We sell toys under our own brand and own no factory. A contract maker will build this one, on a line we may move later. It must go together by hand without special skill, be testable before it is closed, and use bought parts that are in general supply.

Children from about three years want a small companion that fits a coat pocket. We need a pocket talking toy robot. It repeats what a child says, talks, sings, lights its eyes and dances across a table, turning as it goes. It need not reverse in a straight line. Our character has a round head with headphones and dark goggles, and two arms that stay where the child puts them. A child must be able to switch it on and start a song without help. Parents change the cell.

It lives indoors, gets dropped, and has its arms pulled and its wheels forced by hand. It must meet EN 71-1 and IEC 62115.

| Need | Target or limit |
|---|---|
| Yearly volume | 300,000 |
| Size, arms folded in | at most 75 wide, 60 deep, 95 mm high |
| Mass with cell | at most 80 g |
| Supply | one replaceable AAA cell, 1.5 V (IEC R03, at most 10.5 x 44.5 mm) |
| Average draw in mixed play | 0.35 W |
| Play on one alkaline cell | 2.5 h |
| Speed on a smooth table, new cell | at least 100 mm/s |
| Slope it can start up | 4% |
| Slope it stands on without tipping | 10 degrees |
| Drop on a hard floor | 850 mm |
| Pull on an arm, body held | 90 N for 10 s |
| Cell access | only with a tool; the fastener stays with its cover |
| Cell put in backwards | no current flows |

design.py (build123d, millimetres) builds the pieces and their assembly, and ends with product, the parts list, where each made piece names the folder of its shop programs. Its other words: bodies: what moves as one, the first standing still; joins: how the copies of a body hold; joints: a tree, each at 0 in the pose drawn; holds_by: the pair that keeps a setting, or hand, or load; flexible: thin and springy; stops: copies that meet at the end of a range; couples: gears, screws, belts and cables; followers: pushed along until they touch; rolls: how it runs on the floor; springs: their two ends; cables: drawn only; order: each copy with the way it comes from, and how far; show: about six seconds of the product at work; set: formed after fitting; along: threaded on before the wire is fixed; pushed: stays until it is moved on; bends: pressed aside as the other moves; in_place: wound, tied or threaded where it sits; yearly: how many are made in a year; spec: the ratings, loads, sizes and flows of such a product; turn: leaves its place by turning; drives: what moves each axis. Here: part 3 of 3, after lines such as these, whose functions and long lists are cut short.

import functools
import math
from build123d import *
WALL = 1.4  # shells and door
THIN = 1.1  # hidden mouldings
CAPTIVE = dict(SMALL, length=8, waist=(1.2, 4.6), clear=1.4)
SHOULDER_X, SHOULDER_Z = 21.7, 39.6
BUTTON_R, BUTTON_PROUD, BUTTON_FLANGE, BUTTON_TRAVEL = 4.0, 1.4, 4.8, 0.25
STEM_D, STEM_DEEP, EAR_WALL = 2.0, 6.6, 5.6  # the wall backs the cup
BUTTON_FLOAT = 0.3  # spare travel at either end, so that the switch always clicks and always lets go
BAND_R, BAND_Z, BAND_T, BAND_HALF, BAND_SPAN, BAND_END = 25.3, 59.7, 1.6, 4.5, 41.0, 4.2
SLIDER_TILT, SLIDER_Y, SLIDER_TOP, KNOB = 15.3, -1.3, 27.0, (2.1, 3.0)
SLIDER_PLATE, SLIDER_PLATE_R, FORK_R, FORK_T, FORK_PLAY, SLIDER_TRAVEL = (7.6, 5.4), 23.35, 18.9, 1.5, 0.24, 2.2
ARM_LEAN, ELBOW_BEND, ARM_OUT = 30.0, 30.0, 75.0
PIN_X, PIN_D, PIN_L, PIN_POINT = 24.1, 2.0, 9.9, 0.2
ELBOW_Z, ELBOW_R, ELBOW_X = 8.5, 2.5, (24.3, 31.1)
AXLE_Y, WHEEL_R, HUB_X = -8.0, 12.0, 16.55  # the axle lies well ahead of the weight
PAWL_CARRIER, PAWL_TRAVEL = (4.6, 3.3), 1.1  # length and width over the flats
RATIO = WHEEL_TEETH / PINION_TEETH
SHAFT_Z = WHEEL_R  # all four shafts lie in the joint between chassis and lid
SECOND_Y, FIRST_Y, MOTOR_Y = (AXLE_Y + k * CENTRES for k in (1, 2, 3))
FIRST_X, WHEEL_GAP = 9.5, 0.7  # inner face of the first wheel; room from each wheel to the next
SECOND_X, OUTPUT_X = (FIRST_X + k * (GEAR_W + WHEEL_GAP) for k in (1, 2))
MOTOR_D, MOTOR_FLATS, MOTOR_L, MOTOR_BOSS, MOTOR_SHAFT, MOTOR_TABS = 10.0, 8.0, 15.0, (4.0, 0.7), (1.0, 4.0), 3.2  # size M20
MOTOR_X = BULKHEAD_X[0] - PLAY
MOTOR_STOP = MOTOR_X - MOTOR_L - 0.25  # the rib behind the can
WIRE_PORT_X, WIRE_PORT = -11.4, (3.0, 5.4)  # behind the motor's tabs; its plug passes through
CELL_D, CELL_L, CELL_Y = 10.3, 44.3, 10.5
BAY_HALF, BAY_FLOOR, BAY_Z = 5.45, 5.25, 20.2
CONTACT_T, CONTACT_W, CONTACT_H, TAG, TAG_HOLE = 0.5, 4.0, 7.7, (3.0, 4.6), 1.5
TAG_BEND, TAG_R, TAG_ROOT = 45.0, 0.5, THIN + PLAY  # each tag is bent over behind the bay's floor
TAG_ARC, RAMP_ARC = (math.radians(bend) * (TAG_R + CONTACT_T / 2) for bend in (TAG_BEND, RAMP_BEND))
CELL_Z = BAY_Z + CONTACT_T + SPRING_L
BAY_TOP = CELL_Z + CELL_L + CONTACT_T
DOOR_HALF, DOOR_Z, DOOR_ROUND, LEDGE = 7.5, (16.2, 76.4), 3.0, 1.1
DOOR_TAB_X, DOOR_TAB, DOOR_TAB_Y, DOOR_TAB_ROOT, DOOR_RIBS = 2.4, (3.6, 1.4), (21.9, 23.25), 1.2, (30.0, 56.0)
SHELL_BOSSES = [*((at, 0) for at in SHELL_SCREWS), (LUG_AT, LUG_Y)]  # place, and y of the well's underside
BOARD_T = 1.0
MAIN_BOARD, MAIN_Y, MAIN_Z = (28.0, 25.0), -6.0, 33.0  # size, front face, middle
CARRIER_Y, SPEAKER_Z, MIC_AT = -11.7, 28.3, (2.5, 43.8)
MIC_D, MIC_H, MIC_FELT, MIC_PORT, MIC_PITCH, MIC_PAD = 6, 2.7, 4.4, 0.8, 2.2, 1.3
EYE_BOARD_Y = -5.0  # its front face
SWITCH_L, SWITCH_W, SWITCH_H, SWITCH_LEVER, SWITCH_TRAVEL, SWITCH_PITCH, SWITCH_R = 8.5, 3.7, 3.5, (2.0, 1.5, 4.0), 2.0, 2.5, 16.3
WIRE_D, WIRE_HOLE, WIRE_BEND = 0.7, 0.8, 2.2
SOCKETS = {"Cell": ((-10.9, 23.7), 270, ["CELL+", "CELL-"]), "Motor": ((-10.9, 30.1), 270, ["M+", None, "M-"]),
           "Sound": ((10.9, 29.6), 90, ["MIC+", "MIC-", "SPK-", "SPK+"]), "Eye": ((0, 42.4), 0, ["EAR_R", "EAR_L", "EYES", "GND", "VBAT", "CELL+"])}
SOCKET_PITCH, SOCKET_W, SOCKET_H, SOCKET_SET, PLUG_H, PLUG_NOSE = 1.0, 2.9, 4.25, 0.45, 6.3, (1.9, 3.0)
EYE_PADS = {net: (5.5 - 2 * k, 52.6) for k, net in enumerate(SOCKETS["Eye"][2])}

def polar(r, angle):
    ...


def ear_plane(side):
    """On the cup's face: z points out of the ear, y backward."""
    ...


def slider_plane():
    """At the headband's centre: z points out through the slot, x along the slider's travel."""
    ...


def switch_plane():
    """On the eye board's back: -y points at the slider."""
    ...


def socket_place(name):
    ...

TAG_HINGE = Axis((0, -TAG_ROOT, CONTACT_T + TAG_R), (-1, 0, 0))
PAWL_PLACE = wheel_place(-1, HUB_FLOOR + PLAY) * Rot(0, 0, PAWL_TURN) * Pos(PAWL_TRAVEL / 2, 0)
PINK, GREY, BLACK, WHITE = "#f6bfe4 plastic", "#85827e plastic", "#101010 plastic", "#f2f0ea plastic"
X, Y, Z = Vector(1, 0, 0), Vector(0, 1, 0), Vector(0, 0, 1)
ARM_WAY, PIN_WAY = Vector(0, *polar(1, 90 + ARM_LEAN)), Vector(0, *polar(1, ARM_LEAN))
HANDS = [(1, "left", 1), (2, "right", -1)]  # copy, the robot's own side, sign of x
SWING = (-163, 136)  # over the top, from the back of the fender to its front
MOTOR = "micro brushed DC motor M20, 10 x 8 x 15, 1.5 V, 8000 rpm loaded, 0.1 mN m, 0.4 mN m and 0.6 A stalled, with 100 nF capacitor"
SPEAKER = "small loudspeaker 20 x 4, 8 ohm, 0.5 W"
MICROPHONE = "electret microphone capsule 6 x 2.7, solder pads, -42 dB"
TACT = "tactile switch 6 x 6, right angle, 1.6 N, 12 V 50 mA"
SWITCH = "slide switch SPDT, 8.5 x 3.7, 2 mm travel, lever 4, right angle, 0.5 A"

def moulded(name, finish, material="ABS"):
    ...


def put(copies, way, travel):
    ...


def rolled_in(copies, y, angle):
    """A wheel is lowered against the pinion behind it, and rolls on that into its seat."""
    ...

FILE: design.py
def group(name, first, *steps):
    return {"group": name, "steps": [{"put": first.split(", ")}, *steps]}


def wire(colour, *points):
    """A 30 AWG lead through points (x, y, z, direction)."""
    return {"d": WIRE_D, "finish": colour + " plastic", "through": [["frame", list(p[:3]), list(Vector(p[3]).normalized())] for p in points]}


def plug_pin(name, net):
    """Where a lead leaves its plug."""
    leads = SOCKETS[name][2]
    return tuple((socket_place(name) * Pos((leads.index(net) - (len(leads) - 1) / 2) * SOCKET_PITCH, 0, PLUG_H)).position)


def over_plug(name, net, way):
    """The crest of a lead's bend behind its plug, and the way along which it runs there."""
    return (*(Vector(plug_pin(name, net)) + (Y - Vector(way)) * WIRE_BEND), way)


def eye_pad(net):
    return EYE_PADS[net][0], EYE_BOARD_Y + BOARD_T, EYE_PADS[net][1]


def tag_hole(z):
    """Under the hole in the bent tag of the contact that lies at z, and the way out of it."""
    hole = Vector(0, TAG[0] / 2 - TAG[1] + TAG_ARC, 0) - TAG_HINGE.position
    return (*(hole.rotate(Axis.X, -TAG_BEND) + TAG_HINGE.position + (0, BAY_FLOOR, z)), -Z.rotate(Axis.X, -TAG_BEND))


product = {
    "name": "Pocket talking toy robot",
    "yearly": 300000,
    "pieces": {
        **moulded("Front shell", PINK), **moulded("Back shell", PINK), **moulded("Battery door", PINK),
        **moulded("Visor rim", GREY), **moulded("Visor", BLACK, "PC"), **moulded("Eye diffuser", "#14466e plastic", "PC"), **moulded("Light baffle", WHITE),  # the diffuser is translucent
        **moulded("Headband", GREY), **moulded("Ear cup", GREY), **moulded("Ear button", PINK), **moulded("Slider", BLACK),
        **moulded("Shoulder", "#e2b0d1 plastic", "PA6-GF30"), **moulded("Left arm", PINK), **moulded("Right arm", PINK),
        **moulded("Chassis", PINK), **moulded("Gear lid", PINK), **moulded("Speaker carrier", PINK),
        **moulded("Motor pinion", WHITE, "acetal (POM)"), **moulded("Compound gear", WHITE, "PA6"), **moulded("Output gear", WHITE, "acetal (POM)"),
        **moulded("Drive hub", BLACK), **moulded("Clutch hub", BLACK), **moulded("Wheel cover", PINK),
        **moulded("Tyre", "black rubber", "TPE"), **moulded("Microphone sleeve", "black rubber", "TPE"),
        **moulded("Clutch pawl", WHITE, "PA6"), **moulded("Pawl carrier", WHITE, "acetal (POM)"),
        "Arm pin": {"folder": "arm_pin", "material": "cold-heading steel C10C", "finish": "nickel"},
        "Axle": {"folder": "axle", "material": "bolt steel 23MnB4", "finish": "nickel"},
        "Contact plate": {"folder": "contact_plate", "material": "steel DC01", "finish": "nickel", "set": True},
        "Contact spring": {"folder": "contact_spring", "material": "spring steel", "finish": "nickel"},
        "Main board": {"folder": "main_board", "material": "FR4", "finish": "green"},
        "Eye board": {"folder": "eye_board", "material": "FR4", "finish": "green"},
        "Motor": {"bought": MOTOR, "material": "steel", "finish": "zinc steel", "grams": 3.9},
        "Motor shaft": {"bought": MOTOR, "material": "steel", "finish": "steel", "grams": 0.11},
        "Gear pin": {"bought": "ISO2338 1x8"},
        "Friction ring": {"bought": "ORING 6x1.5", "material": "rubber NBR", "finish": "black rubber"},
        "Speaker basket": {"bought": SPEAKER, "material": "zinc steel", "finish": "zinc steel", "grams": 2.4},
        "Speaker cone": {"bought": SPEAKER, "material": "paper or polyester film", "finish": "black", "grams": 0.08, "flexible": True},
        "Speaker gasket": {"bought": SPEAKER, "material": "grey board", "finish": "grey", "grams": 0.04},
        "Speaker terminals": {"bought": SPEAKER, "material": "epoxy board with solder pads", "finish": "green", "grams": 0.01},
        "Microphone can": {"bought": MICROPHONE, "material": "aluminium", "finish": "aluminium", "grams": 0.16},
        "Microphone cloth": {"bought": MICROPHONE, "material": "polyester cloth", "finish": "black", "grams": 0.001},
        "Microphone board": {"bought": MICROPHONE, "material": "glass epoxy board", "finish": "green", "grams": 0.084},
        "Microphone terminals": {"bought": MICROPHONE, "material": "tinned copper", "finish": "tin", "grams": 0.004},
        "Ear switch": {"bought": TACT, "material": "pa6", "finish": "black plastic", "grams": 0.35},
        "Ear switch plunger": {"bought": TACT, "material": "pom", "finish": "grey plastic", "grams": 0.03},
        "Power switch": {"bought": SWITCH, "material": "zinc steel", "finish": "zinc steel", "grams": 0.24},
        "Power switch lever": {"bought": SWITCH, "material": "pom", "finish": "black plastic", "grams": 0.04},
        **{f"{name} socket": {"bought": f"board socket JST SH, 1 mm pitch, {len(leads)} pins, top entry, 1 A", "material": "PA6", "finish": WHITE, "grams": 0.03 * len(leads)}
           for name, (at, turn, leads) in SOCKETS.items()},
        **{f"{name} plug": {"bought": f"crimp plug JST SH, 1 mm pitch, {len(leads)} pins, keyed, 1 A", "material": "PA6", "finish": WHITE, "grams": 0.02 * len(leads)}
           for name, (at, turn, leads) in SOCKETS.items()},
        "Fuse": {"bought": "chip fuse 1206, 1 A, fast, 0.1 ohm", "material": "ceramic", "finish": WHITE, "grams": 0.01},
        "Cell": {"bought": "CELL AAA", "grams": 11.5},
        "Cell ribbon": {"bought": "satin ribbon 5 x 0.1, cut to 53", "material": "fabric", "finish": "white fabric", "grams": 0.02, "flexible": True},
        **{name: {"bought": "TAPPING 2x8"} for name in ("Shell screw", "Main board screw")},
        **{name: {"bought": "TAPPING 1.7x5"} for name in ("Visor screw", "Eye board screw", "Lid screw")},
        "Door screw": {"bought": "captive tapping screw 1.7 x 8, pan head, waist 1.2 x 4.6", "material": "steel", "finish": "zinc steel", "grams": 0.14,
                       "threads": [{"male": True, "d": CAPTIVE["d"], "pitch": -0.6, "from": [0, 0, -CAPTIVE["waist"][1]], "to": [0, 0, -CAPTIVE["length"]]}]},
    },
    "bodies": {
        "frame": ["Front shell-1"],
        "axle": ["Axle-1", "Output gear-1", "Drive hub-1", "Tyre-1", "Wheel cover-1", "Pawl carrier-1"],
        "pawl": ["Clutch pawl-1"],
        "clutch wheel": ["Clutch hub-1", "Tyre-2", "Wheel cover-2"],
        "second gear": ["Compound gear-2"],
        "first gear": ["Compound gear-1"],
        "rotor": ["Motor shaft-1", "Motor pinion-1"],
        "slider": ["Slider-1"],
        "switch lever": ["Power switch lever-1"],
        **{f"{side} shoulder": [f"Shoulder-{k}", f"Arm pin-{k}", f"Friction ring-{k}"] for k, side, s in HANDS},
        **{f"{side} arm": [f"{side.title()} arm-1"] for k, side, s in HANDS},
        **{f"{side} ear button": [f"Ear button-{k}"] for k, side, s in HANDS},
        **{f"{side} ear plunger": [f"Ear switch plunger-{k}"] for k, side, s in HANDS},
    },

    # Presses on the axle and the arm pins bite on knurls. Tyres and sleeve are stretched or squeezed on, and the contacts' tags are bent over
    "joins": [
        ["Motor pinion-1", "Motor shaft-1", "press"], ["Output gear-1", "Axle-1", "press"], ["Drive hub-1", "Axle-1", "press"], ["Pawl carrier-1", "Axle-1", "press"],
        ["Tyre-1", "Drive hub-1", "press"], ["Tyre-2", "Clutch hub-1", "press"], ["Wheel cover-1", "Drive hub-1", "press"], ["Wheel cover-2", "Clutch hub-1", "press"],
        ["Arm pin-1", "Shoulder-1", "press"], ["Arm pin-2", "Shoulder-2", "press"], ["Visor-1", "Eye diffuser-1", "overmould"],
        ["Speaker carrier-1", "Front shell-1", "glue"], ["Cell ribbon-1", "Back shell-1", "glue"],
        *[join for name in SOCKETS for join in ([f"{name} socket-1", "Main board-1", "solder"], [f"{name} plug-1", f"{name} socket-1", "press"])],
        ["Speaker gasket-1", "Speaker carrier-1", "glue"], ["Microphone sleeve-1", "Speaker carrier-1", "press"], ["Microphone can-1", "Microphone sleeve-1", "press"],
        ["Fuse-1", "Main board-1", "solder"], ["Ear switch-1", "Eye board-1", "solder"], ["Ear switch-2", "Eye board-1", "solder"], ["Power switch-1", "Eye board-1", "solder"],
        ["Contact plate-1", "Back shell-1", "stake"], ["Contact plate-2", "Back shell-1", "stake"], ["Contact spring-1", "Contact plate-1", "solder"],
    ],
    "joints": [
        {"name": "wheels", "type": "hinge", "on": "frame", "moves": "axle", "at": [0, AXLE_Y, WHEEL_R], "axis": X},
        # The clutch wheel can run ahead of the axle without end; the other way it meets the pawl, which drives it
        {"name": "clutch wheel", "type": "hinge", "on": "axle", "moves": "clutch wheel", "at": [-HUB_X - 1, AXLE_Y, WHEEL_R], "axis": X},
        {"name": "pawl", "type": "slide", "on": "axle", "moves": "pawl", "at": PAWL_PLACE.position, "axis": Plane(PAWL_PLACE).x_dir, "range": [-PAWL_TRAVEL, 0]},
        {"name": "second gear", "type": "hinge", "on": "frame", "moves": "second gear", "at": [SECOND_X + 1, SECOND_Y, SHAFT_Z], "axis": X},
        {"name": "first gear", "type": "hinge", "on": "frame", "moves": "first gear", "at": [FIRST_X + 1, FIRST_Y, SHAFT_Z], "axis": X},
        {"name": "motor rotor", "type": "hinge", "on": "frame", "moves": "rotor", "at": [MOTOR_X, MOTOR_Y, SHAFT_Z], "axis": X},
        # The switches' own ends stop the slider and the pressed ear buttons, and their detent and springs hold them.
        {"name": "power", "type": "slide", "on": "frame", "moves": "slider", "at": slider_plane().from_local_coords((0, SLIDER_Y, BAND_R - 1)),
         "axis": slider_plane().x_dir, "range": [0, SLIDER_TRAVEL]},
        {"name": "power switch", "type": "slide", "on": "frame", "moves": "switch lever", "at": switch_plane().origin, "axis": switch_plane().x_dir, "range": [0, SWITCH_TRAVEL]},
        *[joint for k, side, s in HANDS for joint in (
            {"name": f"{side} shoulder", "type": "hinge", "on": "frame", "moves": f"{side} shoulder", "at": [s * SHOULDER_X, 0, SHOULDER_Z], "axis": X,
             "range": SWING, "holds_by": [f"Friction ring-{k}", "Front shell-1"]},
            {"name": f"{side} arm", "type": "hinge", "on": f"{side} shoulder", "moves": f"{side} arm", "at": [s * PIN_X, 0, SHOULDER_Z], "axis": PIN_WAY * s,
             "range": [0, ARM_OUT], "holds_by": [f"Arm pin-{k}", f"{side.title()} arm-1"]},
            {"name": f"{side} ear", "type": "slide", "on": "frame", "moves": f"{side} ear button", "at": ear_plane(s).origin, "axis": -ear_plane(s).z_dir, "range": [-BUTTON_FLOAT, BUTTON_TRAVEL]},
            {"name": f"{side} ear switch", "type": "slide", "on": "frame", "moves": f"{side} ear plunger", "at": ear_plane(s).from_local_coords((0, 0, -STEM_DEEP)),
             "axis": -ear_plane(s).z_dir, "range": [0, BUTTON_TRAVEL]})],
    ],
    "stops": [*[{"joint": f"{side} arm", "at": at, "between": [f"{side.title()} arm-1", f"Shoulder-{k}"]} for k, side, s in HANDS for at in (0, ARM_OUT)],
              *[{"joint": f"{side} shoulder", "at": at, "between": [f"{side.title()} arm-1", shell]} for k, side, s in HANDS for at, shell in zip(SWING, ("Back shell-1", "Front shell-1"))]],
    "couples": [
        {"follows": "second gear", "drive": "wheels", "ratio": -RATIO, "between": ["Compound gear-2", "Output gear-1"]},
        {"follows": "first gear", "drive": "second gear", "ratio": -RATIO, "between": ["Compound gear-1", "Compound gear-2"]},
        {"follows": "motor rotor", "drive": "first gear", "ratio": -RATIO, "between": ["Motor pinion-1", "Compound gear-1"]},
    ],
    "followers": [{"joint": "power switch", "between": ["Power switch lever-1", "Slider-1"], "pushed": True},
                  {"joint": "pawl", "between": ["Clutch pawl-1", "Clutch hub-1"], "pushed": True},
                  *[{"joint": f"{side} ear switch", "between": [f"Ear switch plunger-{k}", f"Ear button-{k}"], "toward": -1} for k, side, s in HANDS]],
    "bends": [["Cell ribbon-1", "Cell-1"]],
    "springs": [{"copy": "Contact spring-1", "from": ["frame", [0, CELL_Y, BAY_Z + CONTACT_T]], "to": ["frame", [0, CELL_Y, CELL_Z]]}],
    # 64:1 at 70% efficiency, on the 1.27 V that a new cell keeps under load. Starting up a 5% slope takes 3.7 mN m; the tyres slip at 4, so the motor doesn't stall.
    # The chip ramps it over 0.15 s.
    "drives": [{"joint": "wheels", "by": ["Motor-1", "Motor shaft-1"], "rated": 0.0045, "peak": 0.013, "speed": 606, "brake": False}],
    # Forward, the pawl carries the second tyre along, and both turn with the axle. In reverse the ring slips past the pawl, and the robot swings back
    # about a point 33 mm to the clutch's side of its middle; that is how it steers. It can't back up straight.
    "rolls": {"along": [0, -1, 0], "wheels": [["wheels", "Tyre-1"], ["wheels", "Tyre-2"]], "driven_by": "wheels"},
    # Rails: CELL+, 1.5 V: upper contact -> cell plug -> fuse (1 A) -> eye plug -> power switch (0.5 A) on the eye board -> VBAT. The switch cuts everything, the motor too.
    #        A dance with song takes 0.36 A (motor 0.25, converter 0.11), and 0.5 A while the motor starts. Cell, spring, leads, plugs and fuse have 0.65 ohm,
    #        so VBAT is 1.27 V on a new cell and 0.87 V on one that rests at 1.1 V; the converter starts at 0.9 V, before the motor runs, and holds down to 0.7.
    #        +3V3, 0.03 A and 0.12 A in the loudest peaks: boost converter U1, for controller U2, memory U3, amplifier U4 and the eyes. CELL- is the return.
    # Motor: bridge Q1 to Q4 (5 A) from VBAT, motor plug. Speaker: bridged amplifier U4, 0.14 W, sound plug. Microphone: preamplifier Q5 and U2's converter, sound plug;
    #        U2's output MIC_ON feeds microphone and preamplifier, so that they are off while the robot sleeps.
    # Eyes: U2's output, lead EYES. Ear switches: U2's inputs, leads EAR_L and EAR_R. All three return by GND in the eye plug. There is no brake, encoder or fan.
    # Each group has its leads soldered on before it goes in; the contacts get theirs from inside the back shell, once their tags are bent.
    # The loops in the cell's and the motor's leads let the back shell and the drive stand off while they are plugged in.
    "cables": [
        wire("red", tag_hole(BAY_TOP - CONTACT_T), (-1.5, 0.6, 63.0, (-0.4, 0, -1)), (-5.5, 1.5, 58.0, (-1, 0.3, -0.6)), (-10.5, 9.0, 58.0, Y), (-9.5, 11.0, 54.5, (0.3, -1, -0.3)),
             (-7.2, 2.0, 51.0, (0, -0.3, -1)), (-7.2, 2.0, 45.0, -Z), (-8.0, 9.0, 36.0, (0, 0.5, -1)), (-8.0, 11.0, 27.0, (-0.1, -0.3, -1)), (*plug_pin("Cell", "CELL+"), -Y)),
        wire("black", tag_hole(BAY_Z), (4.5, 0.0, 20.8, (1, 0.2, 0.3)), (8.0, 9.0, 23.5, (0, 1, 0.5)), (8.0, 12.0, 29.0, (0, -0.6, 1)), (7.6, 5.0, 34.0, (-0.2, -1, 0.2)),
             (0, 1.5, 33.0, (-1, 0, -0.5)), (-6.5, 2.6, 25.0, (-1, 0.3, -0.6)), over_plug("Cell", "CELL-", (-1, 0, 0)), (*plug_pin("Cell", "CELL-"), -Y)),
        *[wire(colour, (*eye_pad(net), Y), ((plug_pin("Eye", net)[0] + EYE_PADS[net][0]) / 2, 3.0, 47.4, -Z), (*plug_pin("Eye", net), -Y))
          for net, colour in zip(EYE_PADS, ("green", "yellow", "blue", "black", "orange", "red"))],
        *[wire(colour, (MOTOR_STOP - 1.2, MOTOR_Y + s * MOTOR_TABS, SHAFT_Z + 0.6, (-0.6, -0.2 * s, 1)), (WIRE_PORT_X, MOTOR_Y + s * 1.8, 17.0, Z),
               (WIRE_PORT_X + 0.4, MOTOR_Y + s * 1.4, 36.0 + s, Z), (-11.0, 10.0, 40.0 + 1.5 * s, -Y), (-11.2, 6.4 - 0.8 * s, 35.0, -Z),
               (*plug_pin("Motor", net), -Y)) for net, colour, s in (("M+", "red", 1), ("M-", "blue", -1))],
        *[wire("white", (6.3, CARRIER_Y + THIN + 3.3, SPEAKER_Z + s, (1, -0.1, 0)), (12.5, -8.4, 30.9 + s * 0.6, X), (15.2, -5.5, 31.6 + s * 0.6, Y), (15.0, 0.5, 32.8 + s * 0.6, Y),
               (12.6, 4.2, 31.6 + s * 0.6, (-1, 0, -0.4)), (*plug_pin("Sound", net), -Y)) for net, s in (("SPK-", -1), ("SPK+", 1))],
        *[wire(colour, (MIC_AT[0] + s * MIC_PITCH / 2, MAIN_Y - WIRE_D, MIC_AT[1], Z), (5.0 + s, -5.0, 47.0, (0.6, 1, 0)), (8.2 + s * 0.5, -1.0, 43.0, (0, 0.4, -1)),
               (8.2 + s * 0.5, 2.0, 34.0, -Z), (8.6, 4.0, 29.0 + s * 0.5, (1, 0, -0.5)), (*plug_pin("Sound", net), -Y)) for net, colour, s in (("MIC+", "red", -1), ("MIC-", "black", 1))],
    ],
    # The output gear is pressed to a gauge that bears on the axle's shoulder; the case then sets its place. The door screw stays in the door once it has been driven.
    "order": [
        group("motor", "Motor-1, Motor shaft-1", put("Motor pinion-1", X, 5)),
        group("first gear", "Gear pin-1", put("Compound gear-1", X, 8)),
        group("second gear", "Gear pin-2", put("Compound gear-2", X, 8)),
        group("axle", "Axle-1", put("Output gear-1", X, 12)),
        group("drive wheel", "Drive hub-1", put("Tyre-1", X, 6)),
        group("clutch wheel", "Clutch hub-1", put("Tyre-2", -X, 6)),
        group("drive", "Chassis-1", put("@motor", Z, 15), rolled_in("@first gear", FIRST_Y, 7), rolled_in("@second gear", SECOND_Y, 7), rolled_in("@axle", AXLE_Y, 11),
              put("Gear lid-1", Z, 12), put("Lid screw-1, Lid screw-2", Z, 8), put("@drive wheel", X, 8), put("@clutch wheel", -X, 8), put("Pawl carrier-1", -X, 8), put("Clutch pawl-1", -X, 8),
              put("Wheel cover-1", X, 5), put("Wheel cover-2", -X, 5)),
        *[group(f"{side} arm", f"Shoulder-{k}", put(f"Friction ring-{k}", -X * s, 5), put(f"{side.title()} arm-1", ARM_WAY, 10), put(f"Arm pin-{k}", -PIN_WAY, 12)) for k, side, s in HANDS],
        # One gripper pinches each cup with its button, and lays the pair in its seat in the front shell.
        *[group(f"{side} ear", f"Ear cup-{k}", put(f"Ear button-{k}", -ear_plane(s).z_dir, 9)) for k, side, s in HANDS],
        group("visor", "Eye diffuser-1", put("Visor-1", -Y, 8)),
        group("microphone", "Microphone sleeve-1", put("Microphone can-1, Microphone cloth-1, Microphone board-1, Microphone terminals-1", Y, 5)),
        group("sound", "Speaker carrier-1", put("Speaker basket-1, Speaker cone-1, Speaker gasket-1, Speaker terminals-1", Y, 8), put("@microphone", Y, 8)),
        group("main board", "Main board-1", put("Fuse-1", Y, 6), put(", ".join(f"{name} socket-1" for name in SOCKETS), Y, 6)),
        group("eye board", "Eye board-1", put("Power switch-1, Power switch lever-1", Y, 6), *[put(f"Ear switch-{k}, Ear switch plunger-{k}", Y, 6) for k, side, s in HANDS]),
        group("lower contact", "Contact plate-1", put("Contact spring-1", Z, 5)),
        group("back", "Back shell-1", put("@lower contact", Y, 28), put("Contact plate-2", Y, 28), {"put": ["Cell ribbon-1"], "in_place": "threaded"}),
        {"put": ["Front shell-1"]},
        put("@sound", Y, 20), put("@main board", Y, 12), put("Main board screw-1, Main board screw-2", Y, 12), put("Sound plug-1", Y, 6),
        put("Visor rim-1", -Y, 18), put("@visor", -Y, 15), put("Light baffle-1", Y, 26), put("Visor screw-1, Visor screw-2", Y, 24),
        put("@eye board", Y, 14), put("Eye board screw-1, Eye board screw-2", Y, 14), put("Eye plug-1", Y, 6),
        put("@left ear", Y, 16), put("@right ear", Y, 16), put("Slider-1", Y, 16), put("Headband-1", slider_plane().z_dir, 12),
        put("@left arm", Y, 16), put("@right arm", Y, 16),
        put("@drive", Y, 22), put("Motor plug-1", Y, 6), put("Cell plug-1", Y, 6),
        put("@back", Y, 26), put(", ".join(f"Shell screw-{k + 1}" for k in range(len(SHELL_BOSSES))), Y, 30),
        put("Cell-1", Y, 24),
        {**put("Battery door-1", Vector(0, *polar(1, 38)), 12), "turn": {"at": [0, DOOR_TAB_Y[1] + WALL, DOOR_Z[0]], "axis": X, "angle": -30}},
        put("Door screw-1", Y, 12),
    ],
    "show": [
        {"move": {"power": SWITCH_TRAVEL}, "seconds": 0.4},
        {"light": True, "seconds": 0.3},
        {"move": {"left ear": BUTTON_TRAVEL}, "seconds": 0.2},
        {"move": {"left ear": 0, "left shoulder": 120, "right shoulder": 120}, "seconds": 1.0},
        {"move": {"wheels": 180, "left arm": 60, "right arm": 60}, "seconds": 0.8},
        {"move": {"left shoulder": 10, "right arm": 10}, "seconds": 0.8},
        {"move": {"wheels": 360, "left shoulder": 110, "right shoulder": 10, "left arm": 10, "right arm": 60}, "seconds": 1.0},
        {"move": {"right ear": BUTTON_TRAVEL}, "seconds": 0.2},
        {"move": {"wheels": 540, "right ear": 0, "left shoulder": 0, "right shoulder": 0, "left arm": 0, "right arm": 0}, "seconds": 1.2},
    ],
    # The mass is 53 g and the cell's 11.5 g; power and hours are estimates for play on an alkaline cell.
    "spec": {"size": [65, 50, 85], "grams": 64.5, "volts": 1.5, "watts": 0.35, "run_hours": 2.5, "use": "toy", "drop_mm": 850,
             "loads": [{"on": "Left arm-1", "newtons": 90, "way": ARM_WAY, "at": Vector(sum(ELBOW_X) / 2, 0, SHOULDER_Z) + ARM_WAY * ELBOW_Z}]},
}
